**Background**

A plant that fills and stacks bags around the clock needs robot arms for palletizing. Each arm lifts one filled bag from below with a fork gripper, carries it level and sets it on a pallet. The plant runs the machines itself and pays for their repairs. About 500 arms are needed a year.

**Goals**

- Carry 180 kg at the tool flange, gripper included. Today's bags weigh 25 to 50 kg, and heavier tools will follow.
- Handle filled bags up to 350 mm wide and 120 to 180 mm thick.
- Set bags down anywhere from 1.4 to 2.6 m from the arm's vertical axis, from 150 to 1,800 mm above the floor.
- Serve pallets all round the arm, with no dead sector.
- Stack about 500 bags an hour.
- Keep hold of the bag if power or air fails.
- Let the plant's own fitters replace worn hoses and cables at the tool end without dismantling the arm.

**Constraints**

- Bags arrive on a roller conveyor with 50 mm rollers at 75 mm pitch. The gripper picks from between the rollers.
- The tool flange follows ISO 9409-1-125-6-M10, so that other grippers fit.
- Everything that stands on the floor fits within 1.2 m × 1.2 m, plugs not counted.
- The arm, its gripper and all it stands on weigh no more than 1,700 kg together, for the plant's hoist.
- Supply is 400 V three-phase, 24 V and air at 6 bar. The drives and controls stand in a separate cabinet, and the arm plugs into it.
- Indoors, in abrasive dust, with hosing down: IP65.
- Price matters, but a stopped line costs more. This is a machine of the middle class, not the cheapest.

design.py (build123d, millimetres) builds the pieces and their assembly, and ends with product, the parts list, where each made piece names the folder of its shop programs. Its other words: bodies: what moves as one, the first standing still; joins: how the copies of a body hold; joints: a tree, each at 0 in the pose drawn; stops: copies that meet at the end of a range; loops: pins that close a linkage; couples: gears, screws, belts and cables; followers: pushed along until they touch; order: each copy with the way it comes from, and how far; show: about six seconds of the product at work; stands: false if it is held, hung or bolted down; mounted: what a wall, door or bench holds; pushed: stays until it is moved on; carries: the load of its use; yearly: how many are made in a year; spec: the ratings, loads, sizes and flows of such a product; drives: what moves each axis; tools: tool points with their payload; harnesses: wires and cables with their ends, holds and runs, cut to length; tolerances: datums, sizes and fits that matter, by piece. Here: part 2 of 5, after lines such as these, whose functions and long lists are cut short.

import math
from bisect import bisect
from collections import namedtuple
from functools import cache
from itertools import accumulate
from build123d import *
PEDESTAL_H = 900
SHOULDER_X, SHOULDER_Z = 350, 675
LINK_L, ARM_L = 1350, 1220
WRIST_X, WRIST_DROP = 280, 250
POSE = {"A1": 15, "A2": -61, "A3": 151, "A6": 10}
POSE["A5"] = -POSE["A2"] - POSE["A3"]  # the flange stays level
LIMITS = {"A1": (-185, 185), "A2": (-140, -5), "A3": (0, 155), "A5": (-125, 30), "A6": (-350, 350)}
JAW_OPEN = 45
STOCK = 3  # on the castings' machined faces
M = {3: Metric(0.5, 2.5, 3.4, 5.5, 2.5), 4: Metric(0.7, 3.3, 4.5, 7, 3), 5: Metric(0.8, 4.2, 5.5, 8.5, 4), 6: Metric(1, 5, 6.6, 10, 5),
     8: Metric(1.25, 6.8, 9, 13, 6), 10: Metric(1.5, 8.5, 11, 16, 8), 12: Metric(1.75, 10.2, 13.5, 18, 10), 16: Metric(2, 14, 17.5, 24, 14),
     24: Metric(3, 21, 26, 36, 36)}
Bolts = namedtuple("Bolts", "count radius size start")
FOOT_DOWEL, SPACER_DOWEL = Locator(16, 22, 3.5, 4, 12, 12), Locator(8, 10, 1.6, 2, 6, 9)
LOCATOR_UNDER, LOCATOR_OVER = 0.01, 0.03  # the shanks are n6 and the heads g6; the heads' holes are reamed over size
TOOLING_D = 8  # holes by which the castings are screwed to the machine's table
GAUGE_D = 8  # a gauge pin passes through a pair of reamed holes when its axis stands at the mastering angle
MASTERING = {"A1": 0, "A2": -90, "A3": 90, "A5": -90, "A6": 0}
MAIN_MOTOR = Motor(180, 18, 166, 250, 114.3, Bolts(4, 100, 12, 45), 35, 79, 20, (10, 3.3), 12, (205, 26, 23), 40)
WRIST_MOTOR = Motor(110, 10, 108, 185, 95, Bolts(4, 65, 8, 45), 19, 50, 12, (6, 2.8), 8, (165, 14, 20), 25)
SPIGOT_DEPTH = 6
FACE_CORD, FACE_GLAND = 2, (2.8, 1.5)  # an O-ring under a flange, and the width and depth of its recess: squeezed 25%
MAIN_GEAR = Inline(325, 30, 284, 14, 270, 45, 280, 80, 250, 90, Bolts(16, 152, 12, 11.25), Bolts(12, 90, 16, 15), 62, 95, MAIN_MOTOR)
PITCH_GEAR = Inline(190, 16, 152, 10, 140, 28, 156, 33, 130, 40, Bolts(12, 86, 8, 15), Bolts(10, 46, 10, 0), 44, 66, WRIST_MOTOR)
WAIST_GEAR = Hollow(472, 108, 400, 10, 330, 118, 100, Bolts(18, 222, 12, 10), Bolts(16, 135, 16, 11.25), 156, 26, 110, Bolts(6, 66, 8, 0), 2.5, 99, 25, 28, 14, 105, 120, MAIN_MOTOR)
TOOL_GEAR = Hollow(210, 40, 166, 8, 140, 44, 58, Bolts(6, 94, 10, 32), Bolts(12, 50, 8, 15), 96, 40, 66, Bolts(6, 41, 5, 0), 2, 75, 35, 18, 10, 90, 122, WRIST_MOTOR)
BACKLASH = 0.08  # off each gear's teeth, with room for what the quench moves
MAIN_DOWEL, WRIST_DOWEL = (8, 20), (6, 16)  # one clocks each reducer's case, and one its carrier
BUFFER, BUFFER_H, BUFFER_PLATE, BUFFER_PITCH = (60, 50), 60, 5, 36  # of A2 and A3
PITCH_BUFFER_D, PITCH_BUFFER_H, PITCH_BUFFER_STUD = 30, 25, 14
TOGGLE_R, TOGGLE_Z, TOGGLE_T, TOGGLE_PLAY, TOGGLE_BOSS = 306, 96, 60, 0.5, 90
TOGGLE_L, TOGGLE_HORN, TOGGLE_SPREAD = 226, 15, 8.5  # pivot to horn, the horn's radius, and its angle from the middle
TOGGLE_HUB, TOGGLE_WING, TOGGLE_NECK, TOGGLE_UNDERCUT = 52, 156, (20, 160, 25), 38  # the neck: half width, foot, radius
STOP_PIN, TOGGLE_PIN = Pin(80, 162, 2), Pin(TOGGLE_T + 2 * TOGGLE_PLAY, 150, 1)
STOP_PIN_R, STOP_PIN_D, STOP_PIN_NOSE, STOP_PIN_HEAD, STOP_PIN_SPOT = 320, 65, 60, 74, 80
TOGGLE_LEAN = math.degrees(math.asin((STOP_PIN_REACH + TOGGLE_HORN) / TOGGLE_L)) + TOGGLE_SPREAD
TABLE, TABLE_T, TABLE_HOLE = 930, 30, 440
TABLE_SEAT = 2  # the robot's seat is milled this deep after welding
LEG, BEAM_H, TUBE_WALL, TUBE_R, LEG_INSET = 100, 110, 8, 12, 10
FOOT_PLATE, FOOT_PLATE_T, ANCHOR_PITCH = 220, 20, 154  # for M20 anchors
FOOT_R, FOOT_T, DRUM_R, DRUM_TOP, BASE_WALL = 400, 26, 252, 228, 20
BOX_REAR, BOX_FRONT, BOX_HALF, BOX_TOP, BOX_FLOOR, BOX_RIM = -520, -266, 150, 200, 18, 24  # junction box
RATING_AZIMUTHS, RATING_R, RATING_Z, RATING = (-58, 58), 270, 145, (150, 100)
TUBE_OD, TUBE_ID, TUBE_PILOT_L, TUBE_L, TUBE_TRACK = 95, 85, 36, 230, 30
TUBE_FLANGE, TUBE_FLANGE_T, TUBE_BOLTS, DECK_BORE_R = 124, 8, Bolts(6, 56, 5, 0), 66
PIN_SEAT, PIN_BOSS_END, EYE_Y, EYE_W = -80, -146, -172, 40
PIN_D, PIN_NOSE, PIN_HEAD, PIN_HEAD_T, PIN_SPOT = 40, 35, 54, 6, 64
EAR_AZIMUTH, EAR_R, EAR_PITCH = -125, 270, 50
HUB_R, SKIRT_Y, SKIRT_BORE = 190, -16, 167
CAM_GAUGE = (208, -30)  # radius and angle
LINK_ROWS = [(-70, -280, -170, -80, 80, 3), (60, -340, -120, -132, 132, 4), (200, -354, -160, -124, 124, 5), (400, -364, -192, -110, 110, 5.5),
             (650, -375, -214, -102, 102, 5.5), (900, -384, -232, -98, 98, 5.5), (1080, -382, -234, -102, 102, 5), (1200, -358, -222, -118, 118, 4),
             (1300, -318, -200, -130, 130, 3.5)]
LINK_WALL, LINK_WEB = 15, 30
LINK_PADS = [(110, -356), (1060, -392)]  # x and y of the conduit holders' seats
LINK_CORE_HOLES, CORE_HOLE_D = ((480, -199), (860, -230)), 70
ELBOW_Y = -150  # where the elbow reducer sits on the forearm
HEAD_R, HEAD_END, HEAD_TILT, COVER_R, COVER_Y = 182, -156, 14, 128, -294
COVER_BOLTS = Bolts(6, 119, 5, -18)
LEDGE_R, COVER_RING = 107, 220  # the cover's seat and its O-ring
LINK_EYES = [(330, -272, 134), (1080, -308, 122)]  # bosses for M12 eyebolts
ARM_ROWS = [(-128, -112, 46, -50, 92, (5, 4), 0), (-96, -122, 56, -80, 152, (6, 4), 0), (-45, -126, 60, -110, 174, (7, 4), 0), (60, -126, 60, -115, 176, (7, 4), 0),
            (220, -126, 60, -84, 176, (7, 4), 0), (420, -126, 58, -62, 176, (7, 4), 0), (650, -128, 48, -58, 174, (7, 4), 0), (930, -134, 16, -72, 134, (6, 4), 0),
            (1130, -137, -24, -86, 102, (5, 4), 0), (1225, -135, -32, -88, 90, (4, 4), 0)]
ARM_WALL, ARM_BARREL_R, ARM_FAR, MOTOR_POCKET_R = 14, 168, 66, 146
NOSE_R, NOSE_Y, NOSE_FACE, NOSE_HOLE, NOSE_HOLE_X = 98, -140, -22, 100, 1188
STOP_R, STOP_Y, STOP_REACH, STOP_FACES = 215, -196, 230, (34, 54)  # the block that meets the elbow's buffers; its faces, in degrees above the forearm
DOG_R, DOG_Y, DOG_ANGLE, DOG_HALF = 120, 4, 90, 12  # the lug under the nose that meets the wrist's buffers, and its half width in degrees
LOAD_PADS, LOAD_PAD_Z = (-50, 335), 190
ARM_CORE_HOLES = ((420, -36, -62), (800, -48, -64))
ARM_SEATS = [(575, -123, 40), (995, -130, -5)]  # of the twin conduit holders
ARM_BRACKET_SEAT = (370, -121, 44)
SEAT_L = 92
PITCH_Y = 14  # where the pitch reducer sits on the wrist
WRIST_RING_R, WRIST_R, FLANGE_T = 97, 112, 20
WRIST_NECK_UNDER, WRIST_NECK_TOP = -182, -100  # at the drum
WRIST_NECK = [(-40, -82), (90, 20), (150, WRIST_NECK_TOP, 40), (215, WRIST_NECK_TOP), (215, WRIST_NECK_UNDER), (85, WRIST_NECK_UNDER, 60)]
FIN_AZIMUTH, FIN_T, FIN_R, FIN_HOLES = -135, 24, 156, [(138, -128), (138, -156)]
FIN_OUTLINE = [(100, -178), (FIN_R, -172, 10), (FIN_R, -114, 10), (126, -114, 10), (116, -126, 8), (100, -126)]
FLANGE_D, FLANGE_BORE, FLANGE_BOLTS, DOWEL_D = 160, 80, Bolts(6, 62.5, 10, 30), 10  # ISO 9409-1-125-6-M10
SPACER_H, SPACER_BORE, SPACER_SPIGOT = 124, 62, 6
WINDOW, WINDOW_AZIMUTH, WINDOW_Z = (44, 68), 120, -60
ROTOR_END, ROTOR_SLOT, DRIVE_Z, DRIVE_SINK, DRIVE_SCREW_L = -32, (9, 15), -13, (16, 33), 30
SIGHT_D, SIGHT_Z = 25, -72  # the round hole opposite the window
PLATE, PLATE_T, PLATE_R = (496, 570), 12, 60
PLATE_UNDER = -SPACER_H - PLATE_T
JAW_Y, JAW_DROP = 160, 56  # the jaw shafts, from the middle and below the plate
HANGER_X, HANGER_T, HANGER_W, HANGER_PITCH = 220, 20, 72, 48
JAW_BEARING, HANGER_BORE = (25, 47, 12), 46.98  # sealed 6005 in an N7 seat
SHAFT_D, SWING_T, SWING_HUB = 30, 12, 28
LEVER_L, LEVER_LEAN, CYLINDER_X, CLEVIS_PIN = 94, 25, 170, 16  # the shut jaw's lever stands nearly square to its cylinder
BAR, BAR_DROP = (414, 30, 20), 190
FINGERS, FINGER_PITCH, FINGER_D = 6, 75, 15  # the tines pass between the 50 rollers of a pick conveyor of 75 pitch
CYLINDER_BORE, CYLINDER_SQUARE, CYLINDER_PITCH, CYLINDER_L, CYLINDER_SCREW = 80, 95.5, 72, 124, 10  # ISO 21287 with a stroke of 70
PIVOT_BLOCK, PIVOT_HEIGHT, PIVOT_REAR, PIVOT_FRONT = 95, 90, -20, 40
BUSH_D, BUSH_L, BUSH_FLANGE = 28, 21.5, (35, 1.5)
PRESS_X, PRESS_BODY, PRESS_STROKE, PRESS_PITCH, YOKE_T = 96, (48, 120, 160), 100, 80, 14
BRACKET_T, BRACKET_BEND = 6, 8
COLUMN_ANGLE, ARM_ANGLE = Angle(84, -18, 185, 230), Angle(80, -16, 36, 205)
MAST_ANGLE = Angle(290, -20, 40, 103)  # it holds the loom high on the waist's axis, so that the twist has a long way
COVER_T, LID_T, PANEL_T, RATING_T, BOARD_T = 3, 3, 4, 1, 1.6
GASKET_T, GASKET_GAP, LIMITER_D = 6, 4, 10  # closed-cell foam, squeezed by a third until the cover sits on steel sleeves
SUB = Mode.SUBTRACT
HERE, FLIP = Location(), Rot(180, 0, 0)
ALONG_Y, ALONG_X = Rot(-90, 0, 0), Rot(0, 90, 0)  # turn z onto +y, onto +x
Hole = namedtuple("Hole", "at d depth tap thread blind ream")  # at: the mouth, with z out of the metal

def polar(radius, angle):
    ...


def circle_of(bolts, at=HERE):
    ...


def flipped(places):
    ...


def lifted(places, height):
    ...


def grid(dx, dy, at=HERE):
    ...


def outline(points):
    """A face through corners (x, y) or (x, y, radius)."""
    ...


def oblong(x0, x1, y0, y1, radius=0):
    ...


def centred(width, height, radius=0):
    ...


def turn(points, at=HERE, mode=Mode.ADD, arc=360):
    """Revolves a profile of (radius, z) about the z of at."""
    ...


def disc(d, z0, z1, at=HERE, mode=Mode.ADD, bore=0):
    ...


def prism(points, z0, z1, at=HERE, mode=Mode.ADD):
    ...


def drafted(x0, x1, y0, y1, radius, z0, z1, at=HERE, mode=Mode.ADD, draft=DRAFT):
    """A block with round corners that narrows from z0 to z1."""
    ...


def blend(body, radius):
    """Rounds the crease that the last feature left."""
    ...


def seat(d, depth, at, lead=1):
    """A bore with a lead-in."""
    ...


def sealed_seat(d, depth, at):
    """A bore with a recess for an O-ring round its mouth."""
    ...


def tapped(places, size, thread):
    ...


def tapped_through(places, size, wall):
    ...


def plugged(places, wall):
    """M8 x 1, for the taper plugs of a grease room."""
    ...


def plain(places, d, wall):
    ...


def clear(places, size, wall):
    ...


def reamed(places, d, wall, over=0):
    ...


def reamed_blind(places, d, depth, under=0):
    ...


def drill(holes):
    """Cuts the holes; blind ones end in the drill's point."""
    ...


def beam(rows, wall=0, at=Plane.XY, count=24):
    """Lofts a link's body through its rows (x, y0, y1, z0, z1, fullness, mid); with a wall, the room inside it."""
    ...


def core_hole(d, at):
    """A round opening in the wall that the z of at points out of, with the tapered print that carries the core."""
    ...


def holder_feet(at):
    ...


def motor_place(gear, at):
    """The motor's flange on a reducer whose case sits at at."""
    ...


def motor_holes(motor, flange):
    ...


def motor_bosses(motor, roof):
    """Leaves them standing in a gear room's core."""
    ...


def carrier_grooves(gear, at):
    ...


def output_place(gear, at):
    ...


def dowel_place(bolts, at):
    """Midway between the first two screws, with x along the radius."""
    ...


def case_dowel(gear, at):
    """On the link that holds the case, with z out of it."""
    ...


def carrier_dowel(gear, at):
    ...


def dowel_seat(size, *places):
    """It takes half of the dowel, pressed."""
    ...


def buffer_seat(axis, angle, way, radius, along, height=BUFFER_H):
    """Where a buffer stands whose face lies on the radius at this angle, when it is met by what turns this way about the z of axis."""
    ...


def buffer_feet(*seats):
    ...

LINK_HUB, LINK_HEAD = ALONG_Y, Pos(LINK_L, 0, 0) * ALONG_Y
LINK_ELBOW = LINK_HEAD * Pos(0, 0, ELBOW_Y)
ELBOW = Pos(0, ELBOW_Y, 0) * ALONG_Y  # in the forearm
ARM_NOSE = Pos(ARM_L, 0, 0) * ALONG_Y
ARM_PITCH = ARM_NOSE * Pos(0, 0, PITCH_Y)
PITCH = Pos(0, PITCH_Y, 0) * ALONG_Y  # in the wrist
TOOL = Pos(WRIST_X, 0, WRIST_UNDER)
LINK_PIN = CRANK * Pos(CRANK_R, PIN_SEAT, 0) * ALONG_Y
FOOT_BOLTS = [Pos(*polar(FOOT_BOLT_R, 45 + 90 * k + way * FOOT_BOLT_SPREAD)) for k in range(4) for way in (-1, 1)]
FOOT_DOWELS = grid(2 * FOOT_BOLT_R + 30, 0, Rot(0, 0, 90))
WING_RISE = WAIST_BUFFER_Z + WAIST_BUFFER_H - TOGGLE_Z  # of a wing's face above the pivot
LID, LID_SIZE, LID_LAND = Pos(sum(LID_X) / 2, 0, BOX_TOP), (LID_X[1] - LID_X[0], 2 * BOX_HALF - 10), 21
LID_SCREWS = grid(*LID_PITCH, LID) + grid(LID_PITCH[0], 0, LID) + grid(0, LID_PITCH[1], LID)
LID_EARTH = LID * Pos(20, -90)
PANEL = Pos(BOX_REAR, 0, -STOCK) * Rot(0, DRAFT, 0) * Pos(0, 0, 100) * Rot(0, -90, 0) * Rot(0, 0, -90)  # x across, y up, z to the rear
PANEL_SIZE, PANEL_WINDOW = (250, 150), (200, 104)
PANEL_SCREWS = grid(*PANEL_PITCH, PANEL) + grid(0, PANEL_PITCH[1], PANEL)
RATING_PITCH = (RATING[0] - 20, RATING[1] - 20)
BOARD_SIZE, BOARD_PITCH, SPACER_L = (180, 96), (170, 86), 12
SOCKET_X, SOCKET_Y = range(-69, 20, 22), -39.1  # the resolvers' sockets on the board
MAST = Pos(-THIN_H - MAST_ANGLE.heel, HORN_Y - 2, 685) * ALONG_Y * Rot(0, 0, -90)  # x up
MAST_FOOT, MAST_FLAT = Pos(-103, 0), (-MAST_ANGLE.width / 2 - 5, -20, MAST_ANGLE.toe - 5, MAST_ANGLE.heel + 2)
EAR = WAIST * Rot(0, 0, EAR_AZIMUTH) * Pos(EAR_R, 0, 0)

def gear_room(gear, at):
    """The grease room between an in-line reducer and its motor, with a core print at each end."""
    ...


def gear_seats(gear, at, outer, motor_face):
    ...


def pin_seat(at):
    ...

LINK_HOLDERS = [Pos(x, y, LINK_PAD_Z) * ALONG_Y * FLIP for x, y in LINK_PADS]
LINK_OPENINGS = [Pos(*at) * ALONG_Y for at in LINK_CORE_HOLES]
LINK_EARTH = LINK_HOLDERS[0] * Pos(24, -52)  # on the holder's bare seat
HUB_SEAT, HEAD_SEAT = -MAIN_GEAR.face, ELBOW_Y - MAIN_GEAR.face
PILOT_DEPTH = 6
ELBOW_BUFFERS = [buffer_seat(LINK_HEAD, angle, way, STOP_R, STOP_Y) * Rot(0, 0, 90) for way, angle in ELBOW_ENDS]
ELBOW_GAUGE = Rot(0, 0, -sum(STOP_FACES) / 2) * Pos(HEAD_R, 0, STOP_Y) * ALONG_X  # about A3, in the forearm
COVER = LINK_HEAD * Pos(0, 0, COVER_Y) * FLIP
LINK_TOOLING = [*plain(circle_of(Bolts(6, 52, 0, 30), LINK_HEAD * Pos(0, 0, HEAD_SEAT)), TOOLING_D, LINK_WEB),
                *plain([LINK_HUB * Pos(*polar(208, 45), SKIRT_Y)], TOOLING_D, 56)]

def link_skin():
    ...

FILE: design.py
@cache
def link_room():
    r, bolts = MAIN_GEAR.carrier / 2 - STOCK, MAIN_GEAR.out_bolts.radius
    back = HEAD_SEAT - LINK_WEB
    with BuildPart() as room:
        beam(LINK_ROWS[1:-1], LINK_WALL, count=18)
        disc(2 * HEAD_R + 4, -420, -100, LINK_HEAD, SUB)
        turn([(0, HUB_SEAT - LINK_WEB - 2), (HUB_R - LINK_WALL - 2, HUB_SEAT - LINK_WEB - 2, 14), (HUB_R - LINK_WALL - 2, -172, 150), (124, -311, 54), (0, -311)], LINK_HUB)
        for at, face, end in ((LINK_HUB, HUB_SEAT, SKIRT_Y), (LINK_HEAD, HEAD_SEAT, HEAD_END)):
            turn([(0, face - 50), (36, face - 50), (36, face - 4), (62, face - 4), (68, face + STOCK), (r, face + STOCK), (r, face + PILOT_DEPTH + STOCK),
                  (r + 12, face + PILOT_DEPTH + STOCK), (r + 20, face), (SKIRT_BORE, face, 10), (SKIRT_BORE, end + 50), (0, end + 90)], at)
        turn([(0, SKIRT_Y + STOCK), (HUB_R, SKIRT_Y + STOCK), (HUB_R - 2, SKIRT_Y + 50), (0, SKIRT_Y + 100)], LINK_HUB)  # core print
        turn([(0, back + 4), (bolts - 21, back + 4), (bolts - 14, back - STOCK), (LEDGE_R, back - STOCK), (LEDGE_R, COVER_Y - STOCK), (COVER_R, COVER_Y - STOCK), (COVER_R, -420), (0, -455)], LINK_HEAD)
        for at in LINK_OPENINGS:
            core_hole(CORE_HOLE_D, at)
    return room.part


LINK_HOLES = [*tapped_through(circle_of(MAIN_GEAR.out_bolts, output_place(MAIN_GEAR, LINK_HUB)), 16, LINK_WEB + 2),
              *clear(circle_of(MAIN_GEAR.out_bolts, output_place(MAIN_GEAR, LINK_ELBOW)), 16, LINK_WEB),
              *tapped(circle_of(COVER_BOLTS, COVER), 5, 10), *tapped([LINK_EARTH], 6, 13),
              *tapped_through([foot for at in LINK_HOLDERS for foot in holder_feet(at)], 6, 32), *tapped(buffer_feet(*ELBOW_BUFFERS), 6, 14),
              *dowel_seat(MAIN_DOWEL, carrier_dowel(MAIN_GEAR, LINK_HUB), carrier_dowel(MAIN_GEAR, LINK_ELBOW)), *tapped([Pos(*at) for at in LINK_EYES], 12, 21),
              *reamed_blind([LINK_HUB * Pos(*polar(*CAM_GAUGE), SKIRT_Y)], GAUGE_D, 22), *reamed_blind([LINK_HEAD * Rot(0, 0, MASTERING["A3"]) * ELBOW_GAUGE * Pos(0, 0, 1)], GAUGE_D, 10)]


def make_link_arm():
    with BuildPart() as link:
        add(link_skin())
        add(link_room(), mode=SUB)
        for at, face, end in ((LINK_HUB, HUB_SEAT, SKIRT_Y), (LINK_HEAD, HEAD_SEAT, HEAD_END)):
            disc(2 * HUB_R + 4, end, end + 20, at, SUB)
            disc(MAIN_GEAR.carrier + 40, face + PILOT_DEPTH, face + 20, at, SUB)
            seat(MAIN_GEAR.carrier, PILOT_DEPTH, at * Pos(0, 0, face + PILOT_DEPTH))
        carrier_grooves(MAIN_GEAR, LINK_HUB)
        disc(2 * MAIN_GEAR.out_bolts.radius + 31, HEAD_SEAT - LINK_WEB - 10, HEAD_SEAT - LINK_WEB, LINK_HEAD, SUB)
        disc(2 * COVER_R - 2, COVER_Y - 10, COVER_Y, LINK_HEAD, SUB)
        disc(COVER_RING + 2 * FACE_CORD, COVER_Y, COVER_Y + FACE_GLAND[1], LINK_HEAD, SUB)
        for x, y in LINK_PADS:
            disc(112, y - 12, y, Pos(x, 0, 0) * ALONG_Y, SUB)
        pin_seat(LINK_PIN)
        drill(LINK_HOLES + LINK_TOOLING)
    return link.part


# ================================================================ forearm
ARM_HOLDERS = [Pos(*at) * ALONG_Y * FLIP for at in ARM_SEATS]
ARM_BRACKET = Pos(*ARM_BRACKET_SEAT) * ALONG_Y * FLIP
ARM_BOX = Pos(282, ARM_BRACKET_SEAT[1], 50) * ALONG_Y * FLIP
ARM_FLATS = [*((at, 36) for at in ARM_HOLDERS), (ARM_BRACKET, 76), (ARM_BOX, 76)]  # and their widths
ARM_OPENINGS = [Pos(*at) * FLIP for at in ARM_CORE_HOLES]
ARM_CLIP = Pos(505, -36, -68) * FLIP * Rot(0, 0, -90)
ARM_TOOLING = [Pos(x, y, 0) * ALONG_Y * way for x, near, far in ((470, -126, 57), (880, -133, 24)) for y, way in ((near, FLIP), (far, HERE))]  # plugged after milling
STOP_INNER, STOP_OUTER = STOP_R - BUFFER[1] / 2, STOP_R + BUFFER[1] / 2
STOP_BLOCK = [polar(STOP_INNER, STOP_FACES[1]), polar(STOP_OUTER, STOP_FACES[1]), (200, 180, 24), polar(STOP_OUTER, STOP_FACES[0]), polar(STOP_INNER, STOP_FACES[0])]
STOP_ROOT = [(68, 128), (100, 172), (244, 166, 24), (230, 86), (150, 32)]
PITCH_BUFFERS = [buffer_seat(ALONG_Y, DOG_ANGLE - limit + way * DOG_HALF, way, DOG_R, DOG_Y, PITCH_BUFFER_H) for way, limit in zip((1, -1), LIMITS["A5"])]  # in the wrist
PITCH_GAUGE = Pos(*polar(130, -105))  # about A5, through the ear of the upper buffer
NOSE_DRAIN = Pos(ARM_L + NOSE_R, NOSE_Y + 36, 0) * ALONG_X  # lets out what comes in by the nose's open hole
NOSE_PILOT = NOSE_FACE - PITCH_Y + PITCH_GEAR.face
ARM_PLUGS = [ELBOW * Pos(0, 0, 40) * Rot(0, 0, angle) * Pos(ARM_BARREL_R, 0, 0) * ALONG_X for angle in (90, 180)]


@cache
def arm_skin():
    with BuildPart() as skin:
        turn([(0, ELBOW_Y - STOCK), (ARM_BARREL_R, ELBOW_Y - STOCK), (ARM_BARREL_R, ARM_FAR + 2), (MOTOR_POCKET_R - 2, ARM_FAR + 5), (0, ARM_FAR + 5)], ALONG_Y)
        turn([(0, NOSE_Y - 8), (NOSE_R, NOSE_Y + 2, 16), (NOSE_R, NOSE_FACE + 2), (0, NOSE_FACE + 10)], ARM_NOSE)  # nose
        beam(ARM_ROWS, count=36)
        for x in LOAD_PADS:
            drafted(x - 22, x + 22, -62, 50, 8, 140, LOAD_PAD_Z, draft=3)  # pad for a supplementary load
            blend(skin, 6)
        drafted(-16, 16, -14, 36, 6, -18, 0, ARM_CLIP, draft=3)
        loft([outline(points).moved(Pos(0, y, 0) * Rot(90, 0, 0)) for points, y in ((STOP_ROOT, -70), (STOP_BLOCK, ELBOW_Y), (STOP_BLOCK, -STOP_REACH))], ruled=True)
        turn(oblong(ARM_BARREL_R - 6, STOP_INNER + 4, ELBOW_Y + 2, -100), ALONG_Y * Rot(0, 0, -STOP_FACES[1]), arc=STOP_FACES[1] - STOP_FACES[0])
        half = PITCH_BUFFER_D / 2
        turn([(NOSE_R - 6, -90), (DOG_R + half + 3, -40, 20), (DOG_R + half + 3, DOG_Y + half, 3), (DOG_R - half - 2, DOG_Y + half, 3), (DOG_R - half - 2, NOSE_FACE - 2), (NOSE_R - 6, NOSE_FACE - 2)],
             ARM_NOSE * Rot(0, 0, DOG_ANGLE - DOG_HALF), arc=2 * DOG_HALF)
    return skin.part


@cache
def arm_rooms():
    floor = ELBOW_Y + MAIN_GEAR.motor_at + STOCK
    with BuildPart() as elbow:
        gear_room(MAIN_GEAR, ELBOW)
        turn([(0, -STOCK), (ARM_BARREL_R, -STOCK), (ARM_BARREL_R - 2, -40), (0, -85)], ELBOW)  # core print
        turn([(0, floor), (MOTOR_POCKET_R, floor, 10), (MOTOR_POCKET_R, ARM_FAR + 50), (0, ARM_FAR + 90)], ALONG_Y)  # motor's pocket
    with BuildPart() as room:
        beam([(76, *ARM_ROWS[3][1:]), *ARM_ROWS[4:]], ARM_WALL, count=22)
        disc(2 * ARM_BARREL_R - 8, ELBOW_Y, ARM_FAR, ALONG_Y, SUB)
        turn([(0, NOSE_Y + 12), (NOSE_R - ARM_WALL, NOSE_Y + 16, 8), (NOSE_R - ARM_WALL, NOSE_FACE - 20), (0, NOSE_FACE - 20)], ARM_NOSE)
        turn([(0, NOSE_FACE - 28), (NOSE_R - 8, NOSE_FACE - 28), (NOSE_R + 40, NOSE_FACE), (0, NOSE_FACE)], ARM_NOSE, SUB)
        core_hole(NOSE_HOLE, Pos(NOSE_HOLE_X, NOSE_Y, 0) * ALONG_Y * FLIP)
        for at in ARM_OPENINGS:
            core_hole(CORE_HOLE_D, at)
    return elbow.part, room.part


ARM_HOLES = [*tapped(flipped(circle_of(MAIN_GEAR.case_bolts, ELBOW)), 12, 28), *motor_holes(MAIN_MOTOR, motor_place(MAIN_GEAR, ELBOW)),
             *tapped_through(circle_of(PITCH_GEAR.out_bolts, output_place(PITCH_GEAR, ARM_PITCH)), 10, 24),
             *tapped_through([foot for at, _ in ARM_FLATS for foot in holder_feet(at)], 6, 16), *plugged(ARM_PLUGS, 31), *tapped([ARM_CLIP], 6, 12),
             *tapped([Pos(x, y, LOAD_PAD_Z) for x in LOAD_PADS for y in (-42, -6, 30)], 8, 14), *plain([NOSE_DRAIN], 8, ARM_WALL + 2),
             *dowel_seat(MAIN_DOWEL, case_dowel(MAIN_GEAR, ELBOW)), *dowel_seat(WRIST_DOWEL, carrier_dowel(PITCH_GEAR, ARM_PITCH)),
             *reamed([ALONG_Y * ELBOW_GAUGE * Pos(0, 0, 84)], GAUGE_D, 80), *reamed_blind([ARM_NOSE * Rot(0, 0, MASTERING["A5"]) * PITCH_GAUGE * Pos(0, 0, NOSE_FACE + 5)], GAUGE_D, 9)]
ARM_TOOLING_HOLES = plugged(lifted(ARM_TOOLING, 2), ARM_WALL + 5)


def make_forearm():
    with BuildPart() as arm:
        add(arm_skin())
        add(arm_rooms(), mode=SUB)
        gear_seats(MAIN_GEAR, ELBOW, ARM_BARREL_R + 2, 128)
        disc(2 * ARM_BARREL_R + 4, ARM_FAR, ARM_FAR + 20, ALONG_Y, SUB)
        disc(2 * NOSE_R + 4, NOSE_FACE, NOSE_FACE + 20, ARM_NOSE, SUB)
        seat(PITCH_GEAR.carrier, NOSE_PILOT, ARM_NOSE * Pos(0, 0, NOSE_FACE))
        carrier_grooves(PITCH_GEAR, ARM_PITCH)
        for at, width in ARM_FLATS:
            prism(centred(SEAT_L, width, 9), 0, 15, at, SUB)
        drill(ARM_HOLES + ARM_TOOLING_HOLES)
    return arm.part


# ================================================================ wrist housing
TOOL_MOTOR = motor_place(TOOL_GEAR, TOOL)
WRIST_TOP = TOOL * Pos(0, 0, TOOL_GEAR.motor_at)
FIN = Pos(WRIST_X, 0, 0) * Rot(0, 0, FIN_AZIMUTH) * Rot(90, 0, 0)  # x outward, y up, z away from the bracket
UNION_D, UNION_SEAT_R, UNION_BOLTS = 48, 47, Bolts(3, 39, 5, 60)
SLEEVE_D, SLEEVE_BORE, SLEEVE_SEAT, SLEEVE_COLLAR, SLEEVE_COLLAR_T = 55, 50, 56, 64, 4  # the steel sleeve on which the tool flange's seal runs
SLEEVE = WRIST_TOP * Pos(0, 0, -SLEEVE_COLLAR_T - 0.2)
UNION = WRIST_TOP * Rot(0, 0, FIN_AZIMUTH + 20)
WRIST_PLUGS = circle_of(Bolts(2, 70, 8, 20), WRIST_TOP * Pos(0, 0, -1.5))
PITCH_PLUGS = circle_of(Bolts(2, 64, 8, 0), motor_place(PITCH_GEAR, PITCH))
NECK_Y = (24, 76)
NECK_FLARE = [(110, NECK_Y[0]), (135, NECK_Y[0], 40), (195, -25), (160, 110), (128, NECK_Y[1], 40), (110, NECK_Y[1])]  # into the drum and the motor's boss
TOOL_ROOF = 70  # of the gear room


@cache
def wrist_skin():
    top, roof, half = TOOL_GEAR.motor_at + STOCK, TOOL_GEAR.motor_at - 1.5, WRIST_MOTOR.square / 2 + 4
    with BuildPart() as skin:
        turn([(0, -STOCK), (WRIST_R, -STOCK), (WRIST_R - 2.5, roof, 24), (UNION_SEAT_R + 2, roof), (UNION_SEAT_R, top), (0, top)], TOOL)  # drum
        drafted(-half, half, -half, half, 14, -top, STOCK, TOOL_MOTOR)  # tool motor's boss
        turn([(0, -STOCK), (WRIST_RING_R, -STOCK), (WRIST_RING_R, PITCH_GEAR.motor_at + STOCK, 6), (0, PITCH_GEAR.motor_at + STOCK)], PITCH)
        prism(WRIST_NECK, -NECK_Y[1], -NECK_Y[0], Rot(90, 0, 0))
        prism(NECK_FLARE, WRIST_NECK_UNDER, WRIST_NECK_TOP)
        prism(FIN_OUTLINE, -FIN_T, 0, FIN)
        for way, at in zip((1, -1), PITCH_BUFFERS):
            r, face = PITCH_BUFFER_D / 2, PITCH_Y + 2 - DOG_Y
            for inner, y0, y1 in ((-r - 3, -r, face), (-r - 26, face, face + 44)):
                prism([(inner, 0), (r + 2, 0), (r - 4, -46, 10), (inner - 8, -46)], *sorted((-way * y0, -way * y1)), at * Rot(90, 0, 0))  # buffer's ear
    return skin.part


@cache
def wrist_rooms():
    r, spigot, top = TOOL_GEAR.pilot / 2 - 2, WRIST_MOTOR.spigot / 2 - 2, TOOL_GEAR.motor_at + STOCK
    with BuildPart() as tool:
        turn([(0, -45), (r - 2, -45), (r, -STOCK), (r, TOOL_ROOF, 8), (UNION_D / 2 - STOCK, TOOL_ROOF), (UNION_D / 2 - STOCK, top), (UNION_D / 2 - 5, top + 35), (0, top + 35)], TOOL)
        motor_bosses(WRIST_MOTOR, TOOL_MOTOR * Pos(0, 0, TOOL_ROOF - TOOL_GEAR.motor_at))
        turn([(0, -70), (spigot, -70, 5), (spigot, STOCK), (spigot - 2, 38), (0, 38)], TOOL_MOTOR)  # room for the pinion
    with BuildPart() as pitch:
        gear_room(PITCH_GEAR, PITCH)
    return tool.part, pitch.part


WRIST_HOLES = [*tapped(flipped(circle_of(TOOL_GEAR.case_bolts, TOOL)), 10, 22), *motor_holes(WRIST_MOTOR, TOOL_MOTOR),
               *clear(circle_of(PITCH_GEAR.case_bolts, motor_place(PITCH_GEAR, PITCH)), 8, PITCH_GEAR.motor_at),
               *motor_holes(WRIST_MOTOR, motor_place(PITCH_GEAR, PITCH)), *tapped(circle_of(UNION_BOLTS, UNION), 5, 11),
               *plugged(PITCH_PLUGS, 23), *tapped_through([FIN * Pos(*at) for at in FIN_HOLES], 8, FIN_T),
               *tapped(PITCH_BUFFERS, 8, PITCH_BUFFER_STUD + 2), *reamed([ALONG_Y * PITCH_GAUGE * Pos(0, 0, 60)], GAUGE_D, 72),
               *dowel_seat(WRIST_DOWEL, case_dowel(PITCH_GEAR, PITCH), case_dowel(TOOL_GEAR, TOOL))]
WRIST_PLUG_HOLES = plugged(WRIST_PLUGS, 20)


def make_wrist_housing():
    with BuildPart() as wrist:
        add(wrist_skin())
        add(wrist_rooms(), mode=SUB)
        disc(4 * WRIST_R, -10, 0, TOOL, SUB)
        seat(TOOL_GEAR.pilot, TOOL_GEAR.pilot_l + 1, TOOL * FLIP)
        disc(2 * WRIST_R, 0, 10, WRIST_TOP, SUB)
        prism(centred(WRIST_MOTOR.square + 8, WRIST_MOTOR.square + 8, 12), 0, 10, TOOL_MOTOR, SUB)
        disc(SLEEVE_COLLAR + 1, 0, 10, SLEEVE, SUB)
        sealed_seat(SLEEVE_SEAT, 24, SLEEVE)
        sealed_seat(WRIST_MOTOR.spigot, SPIGOT_DEPTH, TOOL_MOTOR)
        gear_seats(PITCH_GEAR, PITCH, WRIST_RING_R + 2, WRIST_RING_R + 2)
        drill(WRIST_HOLES + WRIST_PLUG_HOLES)
    return wrist.part


# ================================================================ the links in the product's frame
BASE = Pos(0, 0, PEDESTAL_H) * Rot(0, 0, -90)
COLUMN = BASE * Rot(0, 0, POSE["A1"])
LINK = COLUMN * Pos(SHOULDER_X, 0, SHOULDER_Z) * Rot(0, POSE["A2"], 0)
ARM = LINK * Pos(LINK_L, 0, 0) * Rot(0, POSE["A3"], 0)
WRIST = ARM * Pos(ARM_L, 0, 0) * Rot(0, POSE["A5"], 0)
HAND = WRIST * Pos(WRIST_X, 0, -WRIST_DROP) * Rot(0, 0, POSE["A6"])


# ================================================================ pedestal
LEG_AT = TABLE / 2 - LEG_INSET - LEG / 2
TABLE_FACE = TABLE_T - TABLE_SEAT
LEG_L, BEAM_L = PEDESTAL_H - TABLE_FACE - FOOT_PLATE_T, 2 * LEG_AT - LEG
TABLE_DOWEL_HOLES = reamed(lifted(FOOT_DOWELS, TABLE_FACE), FOOT_DOWEL.shank, TABLE_FACE, -0.02)
TABLE_HOLES = [*tapped_through(lifted(FOOT_BOLTS, TABLE_FACE), 24, TABLE_FACE), *TABLE_DOWEL_HOLES]
TABLE_EYES = tapped_through(grid(660, 660, Pos(0, 0, TABLE_T)), 12, TABLE_T)  # for eyebolts
SEAT_R, BOX_SEAT = FOOT_R + 5, (-TABLE / 2 - 15, 60 - FOOT_R, -BOX_HALF - 5, BOX_HALF + 5)


def flat(points, thickness, holes=(), windows=()):
    with BuildPart() as plate:
        prism(points, 0, thickness)
        for window in windows:
            prism(window, 0, thickness, mode=SUB)
        if holes:
            drill(holes)
    return plate.part


def box_section(width, height, length):
    with BuildPart() as tube:
        with BuildSketch():
            RectangleRounded(width, height, TUBE_R)
            RectangleRounded(width - 2 * TUBE_WALL, height - 2 * TUBE_WALL, TUBE_R - TUBE_WALL, mode=SUB)
        extrude(amount=length)
        drill(vent(width, length))
    return tube.part


def vent(width, length):
    return plain([Pos(-width / 2, 0, length / 2) * Rot(0, -90, 0)], 6, TUBE_WALL)


def make_pedestal_leg():
    return box_section(LEG, LEG, LEG_L)


def make_pedestal_beam():
    return box_section(LEG, BEAM_H, BEAM_L)


def table_blank():
    return flat(centred(TABLE, TABLE, 15), TABLE_T, plain([Pos(0, 0, TABLE_T)], TABLE_HOLE, TABLE_T))


def make_pedestal_top():
    with BuildPart() as top:
        add(table_blank())
        disc(2 * SEAT_R, TABLE_FACE, TABLE_T, mode=SUB)
        prism(oblong(*BOX_SEAT), TABLE_FACE, TABLE_T, mode=SUB)
        drill(TABLE_HOLES + TABLE_EYES)
    return top.part


def make_pedestal_foot():
    return flat(centred(FOOT_PLATE, FOOT_PLATE, 15), FOOT_PLATE_T, plain(grid(ANCHOR_PITCH, ANCHOR_PITCH, Pos(0, 0, FOOT_PLATE_T)), 22, FOOT_PLATE_T))


# ================================================================ covers, brackets and board
MOTOR_INLET, INLET_SIZE, INLET_PITCH = Pos(30, -24), (113, 36), (130, 32)  # size 24B bulkhead housing
ROUND_INLETS = {"Data socket": (Pos(-70, 15), 20), "Gripper socket": (Pos(22, 28), 16), "Air inlet": (Pos(68, 28), 22)}
EARTH, VENT = Pos(-70, -26), Pos(-24, 28)
PANEL_HOLES = [*tapped_through(lifted(grid(*INLET_PITCH, MOTOR_INLET), PANEL_T), 4, PANEL_T), *clear([EARTH * Pos(0, 0, PANEL_T)], 8, PANEL_T),
               *(Hole(at * Pos(0, 0, PANEL_T), d - 1.5, PANEL_T, d, PANEL_T, False, 0) for at, d in (*ROUND_INLETS.values(), (VENT, 12)))]


def cover_holes(at, screws, d, thickness):
    return plain([Pos(0, 0, thickness) * at.inverse() * screw for screw in screws], d, thickness)


def make_box_lid():
    return flat(centred(*LID_SIZE, 12), LID_T, cover_holes(LID, [*LID_SCREWS, LID_EARTH], M[6].clear, LID_T))


def make_lid_gasket():
    return flat(centred(*LID_SIZE, 12), GASKET_T, cover_holes(LID, LID_SCREWS, LIMITER_D, GASKET_T), [centred(*(size - 2 * LID_LAND for size in LID_SIZE), 14)])


def make_connector_plate():
    window = [(x + MOTOR_INLET.position.X, y + MOTOR_INLET.position.Y, r) for x, y, r in centred(*INLET_SIZE, 3)]
    return flat(centred(*PANEL_SIZE, 10), PANEL_T, PANEL_HOLES + cover_holes(PANEL, PANEL_SCREWS, M[6].clear, PANEL_T), [window])


def make_connector_gasket():
    return flat(centred(*PANEL_SIZE, 10), GASKET_T, cover_holes(PANEL, PANEL_SCREWS, LIMITER_D, GASKET_T), [centred(*PANEL_WINDOW, 12)])


def make_rating_plate():
    return flat(centred(*RATING, 5), RATING_T, clear(grid(*RATING_PITCH, Pos(0, 0, RATING_T)), 5, RATING_T))


def make_elbow_cover():
    with BuildPart() as cover:
        disc(2 * COVER_R - 4, 0, COVER_T)
        drill(clear(circle_of(COVER_BOLTS, Pos(0, 0, COVER_T)), 5, COVER_T))
    return cover.part


def angle_bracket(size, holes):
    inner = size.heel - BRACKET_T
    with BuildPart() as bracket:
        prism([(size.toe, 0), (size.heel, 0, BRACKET_BEND + BRACKET_T), (size.heel, size.height), (inner, size.height), (inner, BRACKET_T, BRACKET_BEND), (size.toe, BRACKET_T)],
              -size.width / 2, size.width / 2, Plane.YZ.location)
        drill(holes)
    return bracket.part


COLUMN_BRACKET = EAR * Pos(0, 0, -BRACKET_T) * Rot(0, 0, -90)
START_SEAT = Pos(0, 120, BRACKET_T) * Rot(0, 0, 195)
SPARE_SEAT = Pos(0, COLUMN_ANGLE.heel, COLUMN_ANGLE.height - 40) * ALONG_Y
ELBOW_SEAT = Pos(0, ARM_ANGLE.heel - BRACKET_T, 170) * Rot(90, 0, 0) * Rot(0, 0, -24)
WRIST_BRACKET = FIN * Pos(0, 0, -FIN_T - BRACKET_T)
END_SEAT, THIN_END_SEAT = Pos(208, -92, 0) * Rot(0, 180, 0), Pos(208, -122, BRACKET_T) * Rot(0, 0, 180)
COLUMN_BRACKET_HOLES = clear(grid(EAR_PITCH, 0, Pos(0, 0, BRACKET_T)), 10, BRACKET_T) + tapped_through(holder_feet(START_SEAT) + holder_feet(SPARE_SEAT), 6, BRACKET_T)
ARM_BRACKET_HOLES = clear(holder_feet(Pos(0, 0, BRACKET_T)), 6, BRACKET_T) + tapped_through(holder_feet(ELBOW_SEAT), 6, BRACKET_T)
WRIST_BRACKET_HOLES = tapped_through(holder_feet(END_SEAT) + holder_feet(THIN_END_SEAT), 6, BRACKET_T)


def make_column_bracket():
    return angle_bracket(COLUMN_ANGLE, COLUMN_BRACKET_HOLES)


def make_forearm_bracket():
    return angle_bracket(ARM_ANGLE, ARM_BRACKET_HOLES)


MAST_SEAT = Pos(MAST_ANGLE.width / 2 - 40, MAST_ANGLE.heel, -MAST.position.Y) * ALONG_Y
MAST_HOLES = clear(holder_feet(MAST_FOOT * Pos(0, 0, BRACKET_T)), 8, BRACKET_T) + tapped_through(holder_feet(MAST_SEAT), 6, BRACKET_T)


def make_loom_mast():
    return angle_bracket(MAST_ANGLE, MAST_HOLES)


def make_wrist_bracket():
    return flat([(122, -170, 6), (165, -170, 20), (190, -138, 20), (250, -138, 6), (250, -76, 6), (165, -76, 10), (122, -112, 10)], BRACKET_T,
                WRIST_BRACKET_HOLES + clear([Pos(*at, BRACKET_T) for at in FIN_HOLES], 8, BRACKET_T))


def make_resolver_board():
    pegs = [peg for x in SOCKET_X for peg in grid(7.7, 0, Pos(x, SOCKET_Y - 4.32, BOARD_T))]  # Micro-Fit 3.0 right-angle headers
    return flat(centred(*BOARD_SIZE), BOARD_T, plain(grid(*BOARD_PITCH, Pos(0, 0, BOARD_T)), 3.2, BOARD_T) + plain(pegs, 3, BOARD_T))


# ================================================================ gears and turned pieces of the arm
PINION_EXTRA = 2  # a pinion is this much wider than its wheel on each side
PIN_SHOULDER, PIN_END = EYE_Y + EYE_W / 2 + 0.3 - PIN_SEAT, EYE_Y - EYE_W / 2 - 0.3 - PIN_SEAT
PIN_PRESS, STOP_PIN_PRESS, PIN_PLAY = 0.05, 0.06, 0.04
PIN_HOLE = tapped([Pos(0, 0, PIN_END) * FLIP], 12, 24)
FLANGE_LIP, FLANGE_RECESS, FLANGE_SINK, FLANGE_RING = 3, 8, 9, 78
FLANGE_SEAL, FLANGE_SHOULDER = (70, 8), (60, 10)  # DIN 3760 55 x 70 x 8, and the bore and height of the shoulder that it is pressed onto
SLEEVE_L, SLEEVE_SEAT_L, SLEEVE_TRACK = SLEEVE.position.Z + WRIST_DROP - FLANGE_RECESS, 18, 20
CORD, GROOVE_DEPTH, TUBE_GROOVE = 3, 2.5, (16, 20)  # O-rings on pilots are squeezed about 15%


def involute(module, teeth):
    """The outline of a 20 degree spur gear with a tooth on +x."""
    pitch, angle = module * teeth / 2, math.radians(20)
    base, root, tip = pitch * math.cos(angle), pitch - 1.25 * module, pitch + module

    def half(radius):
        roll = math.acos(min(base / radius, 1))
        return math.degrees((math.pi * module / 2 - BACKLASH) / (2 * pitch) + math.tan(angle) - angle - math.tan(roll) + roll)

    radii, edges = [root + (tip - root) * k / 6 for k in range(7)], []
    for k in range(teeth):
        middle, step = 360 * k / teeth, 360 / teeth
        up, down = [Vector(polar(r, middle - half(r))) for r in radii], [Vector(polar(r, middle + half(r))) for r in reversed(radii)]
        edges += [Edge.make_spline(up), Edge.make_three_point_arc(up[-1], polar(tip, middle), down[0]), Edge.make_spline(down),
                  Edge.make_three_point_arc(down[-1], polar(root, middle + step / 2), polar(root, middle + step - half(root)))]
    return Face(Wire(edges))


def wheel_holes(gear):
    return clear(circle_of(gear.hub_bolts, Pos(0, 0, gear.web)), gear.hub_bolts.size, gear.web)


def centre_gear(gear):
    with BuildPart() as wheel:
        extrude(involute(gear.module, gear.wheel), gear.width, dir=(0, 0, 1))
        turn([(0, gear.web), (gear.hub / 2 + 4, gear.web, 0.4), (gear.hub / 2 + 4, gear.width), (0, gear.width)], mode=SUB)
        seat(gear.spigot, gear.web, FLIP, 0.6)
        drill(wheel_holes(gear))
    return wheel.part


def pinion_sizes(gear):
    """Face width, length and hub diameter."""
    return gear.width + 2 * PINION_EXTRA, gear.motor.reach - gear.motor.collar + PINION_EXTRA, gear.motor.shaft + 17


def keyway(motor, z0, z1):
    prism(oblong(0, motor.shaft / 2 + motor.key[1], -motor.key[0] / 2, motor.key[0] / 2), z0, z1, mode=SUB)  # DIN 6885


def pinion(gear):
    width, length, hub = pinion_sizes(gear)
    with BuildPart() as wheel:
        extrude(involute(gear.module, gear.pinion), width, dir=(0, 0, 1))
        disc(hub, width, length)
        seat(gear.motor.shaft, length, Pos(0, 0, length), 0.6)
        keyway(gear.motor, 0, length)
    return wheel.part


def make_a1_centre_gear():
    return centre_gear(WAIST_GEAR)


def make_a6_centre_gear():
    return centre_gear(TOOL_GEAR)


def make_a1_pinion():
    return pinion(WAIST_GEAR)


def make_a6_pinion():
    return pinion(TOOL_GEAR)


TUBE_PILOT = WAIST_GEAR.bore - 0.03
TUBE_HOLES = clear(circle_of(TUBE_BOLTS), TUBE_BOLTS.size, TUBE_FLANGE_T)

def tube_profile(stock=0):
    """The outside, from the seal's end to the flange, with stock to grind on the track and the pilot."""
    track, pilot = TUBE_OD / 2, TUBE_PILOT / 2
    return [(track - 1, TUBE_L), (track + stock, TUBE_L - 3 - 3 * stock), (track + stock, TUBE_L - TUBE_TRACK - 2 * stock), (track + 1, TUBE_L - TUBE_TRACK - 2),
            (track + 1, TUBE_PILOT_L + 3), (pilot + stock, TUBE_PILOT_L - 2 * stock), (pilot + stock, 0), (TUBE_FLANGE / 2, 0)]


def make_cable_tube():
    inner = TUBE_ID / 2
    with BuildPart() as tube:
        turn([*tube_profile(), (TUBE_FLANGE / 2, -TUBE_FLANGE_T), (inner + 3, -TUBE_FLANGE_T), (inner, 3 - TUBE_FLANGE_T), (inner, TUBE_L - 2), (inner + 2, TUBE_L)])
        disc(WAIST_GEAR.bore, *TUBE_GROOVE, mode=SUB, bore=WAIST_GEAR.bore - 2 * GROOVE_DEPTH)
        drill(TUBE_HOLES)
    return tube.part


def sleeve_profile(stock=0):
    """The outside, from the seal's end to the collar, with stock to grind on the track and the press seat."""
    track, press = SLEEVE_D / 2, (SLEEVE_SEAT + PIN_PRESS) / 2
    return [(track - 1, -SLEEVE_L), (track + stock, 2 + 2 * stock - SLEEVE_L), (track + stock, 2 * stock - SLEEVE_SEAT_L - 1), (press + stock, 2 * stock - SLEEVE_SEAT_L),
            (press + stock, 0), (SLEEVE_COLLAR / 2, 0)]


def make_seal_sleeve():
    with BuildPart() as sleeve:
        turn([(0, -SLEEVE_L), *sleeve_profile(), (SLEEVE_COLLAR / 2, SLEEVE_COLLAR_T), (0, SLEEVE_COLLAR_T)])
        seat(SLEEVE_BORE, SLEEVE_L + SLEEVE_COLLAR_T, Pos(0, 0, SLEEVE_COLLAR_T))
    return sleeve.part


def stop_pin_shank(size, stock=0):
    """From the tip to the head. In the column the thick part is pressed in; in the base the thin part is, and the lever turns on the thick one."""
    nose, body = (STOP_PIN_NOSE + STOP_PIN_PRESS) / 2, (STOP_PIN_D + STOP_PIN_PRESS) / 2
    return [(nose - size.lead, -size.length), (nose + stock, 2 + 2 * stock / size.lead - size.length), (nose + stock, -size.grip), (body - 0.5, -size.grip), (body + stock, 1 + 2 * stock - size.grip),
            (body + stock, 0), (STOP_PIN_HEAD / 2, 0)]


def stop_pin(size):
    with BuildPart() as pin:
        turn([(0, -size.length), *stop_pin_shank(size), (STOP_PIN_HEAD / 2, PIN_HEAD_T), (0, PIN_HEAD_T)])
    return pin.part


def make_stop_pin():
    return stop_pin(STOP_PIN)


def make_stop_lever_pin():
    return stop_pin(TOGGLE_PIN)


TOGGLE_BORE = STOP_PIN_D + 0.3
TOGGLE_TOOLING = plain(grid(180, 0, Pos(0, 95, TOGGLE_T)), TOOLING_D, TOGGLE_T)


def toggle_blank():
    """The horns are undercut to clear the stop pin's tip."""
    wing = [(*tuple((Rot(0, 0, TOGGLE_LEAN) * Pos(x, WING_RISE + y)).position)[:2], r) for x, y, r in ((40, 0, 0), (TOGGLE_WING, 0, 2), (TOGGLE_WING - 6, 28, 10))]
    (x, y), (neck, _, radius), slope = polar(TOGGLE_L, 90 - TOGGLE_SPREAD), TOGGLE_NECK, math.radians(TOGGLE_UNDERCUT)
    corner, top = x + TOGGLE_HORN / math.tan(slope / 2), y + TOGGLE_HORN
    half = [*wing, TOGGLE_NECK, (neck, top - (corner - neck) * math.tan(slope), radius), (corner, top, TOGGLE_HORN)]
    with BuildPart() as blank:
        prism(half + [(-u, v, r) for u, v, r in reversed(half)], 0, TOGGLE_T)
        disc(2 * TOGGLE_HUB, 0, TOGGLE_T, Rot(0, 0, 90))
        fillet([edge for edge in blank.edges().filter_by(Axis.Z) if edge.center().Y < TOGGLE_HUB], 3)
    return blank.part


def make_stop_lever():
    with BuildPart() as lever:
        add(toggle_blank())
        seat(TOGGLE_BORE, TOGGLE_T, Pos(0, 0, TOGGLE_T))
        drill(TOGGLE_TOOLING)
    return lever.part


def balancer_shank(stock=0):
    """From the tip to the head, with stock to grind on the journal and the press seat."""
    nose, body = (PIN_NOSE - PIN_PLAY) / 2, (PIN_D + PIN_PRESS) / 2
    return [(nose - 1, PIN_END), (nose + stock, PIN_END + 1 + stock), (nose + stock, PIN_SHOULDER), (body - 0.6, PIN_SHOULDER), (body + stock, PIN_SHOULDER + 2 + 3 * stock), (body + stock, 0), (PIN_HEAD / 2, 0)]


def make_balancer_pin():
    with BuildPart() as pin:
        turn([(0, PIN_END), *balancer_shank(), (PIN_HEAD / 2, PIN_HEAD_T), (0, PIN_HEAD_T)])
        drill(PIN_HOLE)
    return pin.part


DOWEL = Pos(FLANGE_BOLTS.radius, 0, 0)
ZERO_MARK = 180  # A6 is mastered by a dot on the flange's rim and a line under its reducer
FLANGE_SCREWS = flipped(circle_of(TOOL_GEAR.out_bolts))
FLANGE_HOLES = [*tapped_through(flipped(circle_of(FLANGE_BOLTS)), 10, FLANGE_T), *clear(FLANGE_SCREWS, 8, FLANGE_T), *reamed([DOWEL * FLIP], DOWEL_D, FLANGE_T),
                *dowel_seat(WRIST_DOWEL, dowel_place(TOOL_GEAR.out_bolts, Pos(0, 0, FLANGE_T))),
                Hole(Rot(0, 0, ZERO_MARK - MASTERING["A6"]) * Pos(FLANGE_D / 2, 0, FLANGE_T - 1) * ALONG_X, 2, 1, 0, 0, True, 0)]


def make_tool_flange():
    with BuildPart() as flange:
        disc(FLANGE_D, 0, FLANGE_T + FLANGE_LIP, bore=FLANGE_SHOULDER[0])
        seat(FLANGE_SEAL[0], FLANGE_T - FACE_GLAND[1] - FLANGE_SHOULDER[1], Pos(0, 0, FLANGE_T - FACE_GLAND[1]), 0.6)
        seat(FLANGE_BORE, FLANGE_RECESS, FLIP, 0.6)
        seat(TOOL_GEAR.carrier, FLANGE_LIP, Pos(0, 0, FLANGE_T + FLANGE_LIP), 0.6)
        disc(FLANGE_RING + 2 * FACE_CORD, FLANGE_T - FACE_GLAND[1], FLANGE_T, mode=SUB)
        drill(FLANGE_HOLES)
        drill(plain(FLANGE_SCREWS, 14, FLANGE_SINK))
    return flange.part


# ================================================================ gripper
SIDES = [Rot(0, 0, 0), Rot(0, 0, 180)]
JAW_AXES = [side * Pos(0, JAW_Y, PLATE_UNDER - JAW_DROP) for side in SIDES]
JAWS = [at * Rot(JAW_OPEN, 0, 0) for at in JAW_AXES]
ACROSS = Plane.YZ.location  # a flat piece that stands across a jaw shaft
HANGERS = [at * side * Pos(HANGER_X, 0, 0) * ACROSS for at in JAW_AXES for side in SIDES]
HANGER_SCREWS = grid(HANGER_PITCH, 0, Pos(0, JAW_DROP, HANGER_T / 2) * ALONG_Y)
HANGER_HOLES = tapped(HANGER_SCREWS, 8, 20)
PRESSES = [side * Pos(PRESS_X, 0, PLATE_UNDER) for side in SIDES]
PRESS_PORTS = 32
PLATE_TOP = Pos(0, 0, -SPACER_H)
VALVES, VALVE_SIZE = PLATE_TOP * Pos(0, 205), (170, 70, 84)
IO_BOX, IO_SIZE, UNIT_PITCH = PLATE_TOP * Pos(-65, -222), (140, 100, 90), 100
SPACER_WINDOW = Pos(0, 0, WINDOW_Z) * Rot(0, 0, WINDOW_AZIMUTH) * ACROSS
DRIVE_MOUTH = Rot(0, 0, WINDOW_AZIMUTH) * Pos(FLANGE_D / 2, 0, DRIVE_Z) * ALONG_X
DRIVE_SCREW = DRIVE_MOUTH * Pos(0, 0, -DRIVE_SINK[1])
SWITCH_GLANDS, GLAND_H, SWITCH_LEAD_D = [PLATE_TOP * Pos(way * PRESS_X, -92) for way in (1, -1)], 22, 3.5
SPACER_FOOT = Pos(0, 0, -SPACER_H) * FLIP
SPACER_SCREWS, SPACER_DOWELS = circle_of(Bolts(2, FLANGE_BOLTS.radius, 8, -60), SPACER_FOOT), grid(2 * FLANGE_BOLTS.radius, 0, SPACER_FOOT)  # plate and spacer go on as one
SPACER_DOWEL_HOLES = reamed_blind(SPACER_DOWELS, SPACER_DOWEL.shank, SPACER_DOWEL.shank_l + 3, 0.02)
SPACER_HOLES = [*clear(circle_of(FLANGE_BOLTS), 10, SPACER_H), Hole(DOWEL, DOWEL_D - 0.3, 16, 0, 0, True, DOWEL_D - 0.02), *tapped(SPACER_SCREWS, 8, 20), *SPACER_DOWEL_HOLES,
                *plain([Rot(0, 0, WINDOW_AZIMUTH + 180) * Pos(FLANGE_D / 2, 0, SIGHT_Z) * ALONG_X], SIGHT_D, (FLANGE_D - SPACER_BORE) / 2 + 4),
                *tapped_through([DRIVE_SCREW], 8, (FLANGE_D - SPACER_BORE) / 2 - DRIVE_SINK[1] + 1)]
SPIGOT_PLAY, SHAFT_END_PLAY = 0.08, 0.2
JOURNAL_D, JOURNAL_END = JAW_BEARING[0] + 0.01, HANGER_X + JAW_BEARING[2] + 2
PIVOT_SCREWS = grid(CYLINDER_PITCH, CYLINDER_PITCH, Pos(PIVOT_REAR, 0, 0) * ALONG_X * FLIP)
BUSHES = [ALONG_Y * way * Pos(0, 0, PIVOT_BLOCK / 2) for way in (HERE, FLIP)]
PIVOT_HOLES = clear(PIVOT_SCREWS, CYLINDER_SCREW, PIVOT_FRONT - PIVOT_REAR)
LEVER_PIN = Pos(CYLINDER_X, 0, 0) * Rot(-LEVER_LEAN, 0, 0) * Pos(0, 0, -LEVER_L)
FINGER_X = [(k - (FINGERS - 1) / 2) * FINGER_PITCH for k in range(FINGERS)]
BAR_HOLES = plain([Pos(x, 0, BAR[2] / 2) for x in FINGER_X], FINGER_D + 0.25, BAR[2])


def on_plate(places):
    return [Pos(at.position.X, at.position.Y, PLATE_T) for at in places]


PLATE_DOWEL_HOLES = reamed(on_plate(SPACER_DOWELS), SPACER_DOWEL.d, PLATE_T, LOCATOR_OVER)
PLATE_HOLES = [*clear(on_plate(circle_of(FLANGE_BOLTS)), 10, PLATE_T), *clear(on_plate(at * screw for at in HANGERS for screw in HANGER_SCREWS), 8, PLATE_T),
               *clear(on_plate(screw for at in PRESSES for screw in grid(0, PRESS_PITCH, at)), 8, PLATE_T),
               *clear(on_plate(grid(UNIT_PITCH, 0, VALVES) + grid(UNIT_PITCH, 0, IO_BOX)), 6, PLATE_T),
               *(Hole(at, 10.5, PLATE_T, 12, PLATE_T, False, 0) for at in on_plate(SWITCH_GLANDS)),
               *clear(on_plate(SPACER_SCREWS), 8, PLATE_T), *PLATE_DOWEL_HOLES]


def make_gripper_spacer():
    r = (FLANGE_BORE - SPIGOT_PLAY) / 2
    with BuildPart() as spacer:
        turn([(SPACER_BORE / 2, -SPACER_H), (FLANGE_D / 2, -SPACER_H), (FLANGE_D / 2, 0), (r, 0), (r, SPACER_SPIGOT - 1), (r - 1, SPACER_SPIGOT),
              (SPACER_BORE / 2 + 1, SPACER_SPIGOT), (SPACER_BORE / 2, SPACER_SPIGOT - 1)])
        disc(DRIVE_SINK[0], -DRIVE_SINK[1], 0, DRIVE_MOUTH, SUB)
        prism(centred(*WINDOW, 11), 0, FLANGE_D, SPACER_WINDOW, SUB)
        drill(SPACER_HOLES)
    return spacer.part


def make_gripper_plate():
    return flat(centred(*PLATE, PLATE_R), PLATE_T, PLATE_HOLES + plain(on_plate(port for at in PRESSES for port in grid(0, PRESS_PORTS, at)), 18, PLATE_T))


def hanger_outline(top):
    half = HANGER_W / 2
    return [(-half, -half, 20), (half, -half, 20), (half, top), (-half, top)]


def make_bearing_hanger():
    with BuildPart() as hanger:
        prism(hanger_outline(JAW_DROP), 0, HANGER_T)
        seat(HANGER_BORE, JAW_BEARING[2], FLIP, 0.6)
        disc(JAW_BEARING[1] - 6, 0, HANGER_T, mode=SUB)
        drill(HANGER_HOLES)
    return hanger.part


def journal(shoulder):
    """One end of a jaw shaft, from its tip inward."""
    return [(JOURNAL_D / 2 - 1, JOURNAL_END), (JOURNAL_D / 2, JOURNAL_END - 1), (JOURNAL_D / 2, shoulder), (SHAFT_D / 2, shoulder)]


SHAFT_SHOULDERS = (HANGER_X - SHAFT_END_PLAY, 2 * CYLINDER_X - HANGER_X)  # the long journal also carries the other jaw's cylinder


def make_jaw_shaft():
    with BuildPart() as shaft:
        turn([(0, JOURNAL_END), *journal(SHAFT_SHOULDERS[0]), *((r, -z) for r, z in reversed(journal(SHAFT_SHOULDERS[1]))), (0, -JOURNAL_END)])
    return shaft.part


def make_cylinder_pivot():
    with BuildPart() as block:
        prism(oblong(PIVOT_REAR, PIVOT_FRONT, -PIVOT_BLOCK / 2, PIVOT_BLOCK / 2), -PIVOT_HEIGHT / 2, PIVOT_HEIGHT / 2)
        disc(BUSH_D, -PIVOT_BLOCK, 0, BUSHES[0], SUB)
        drill(PIVOT_HOLES)
    return block.part
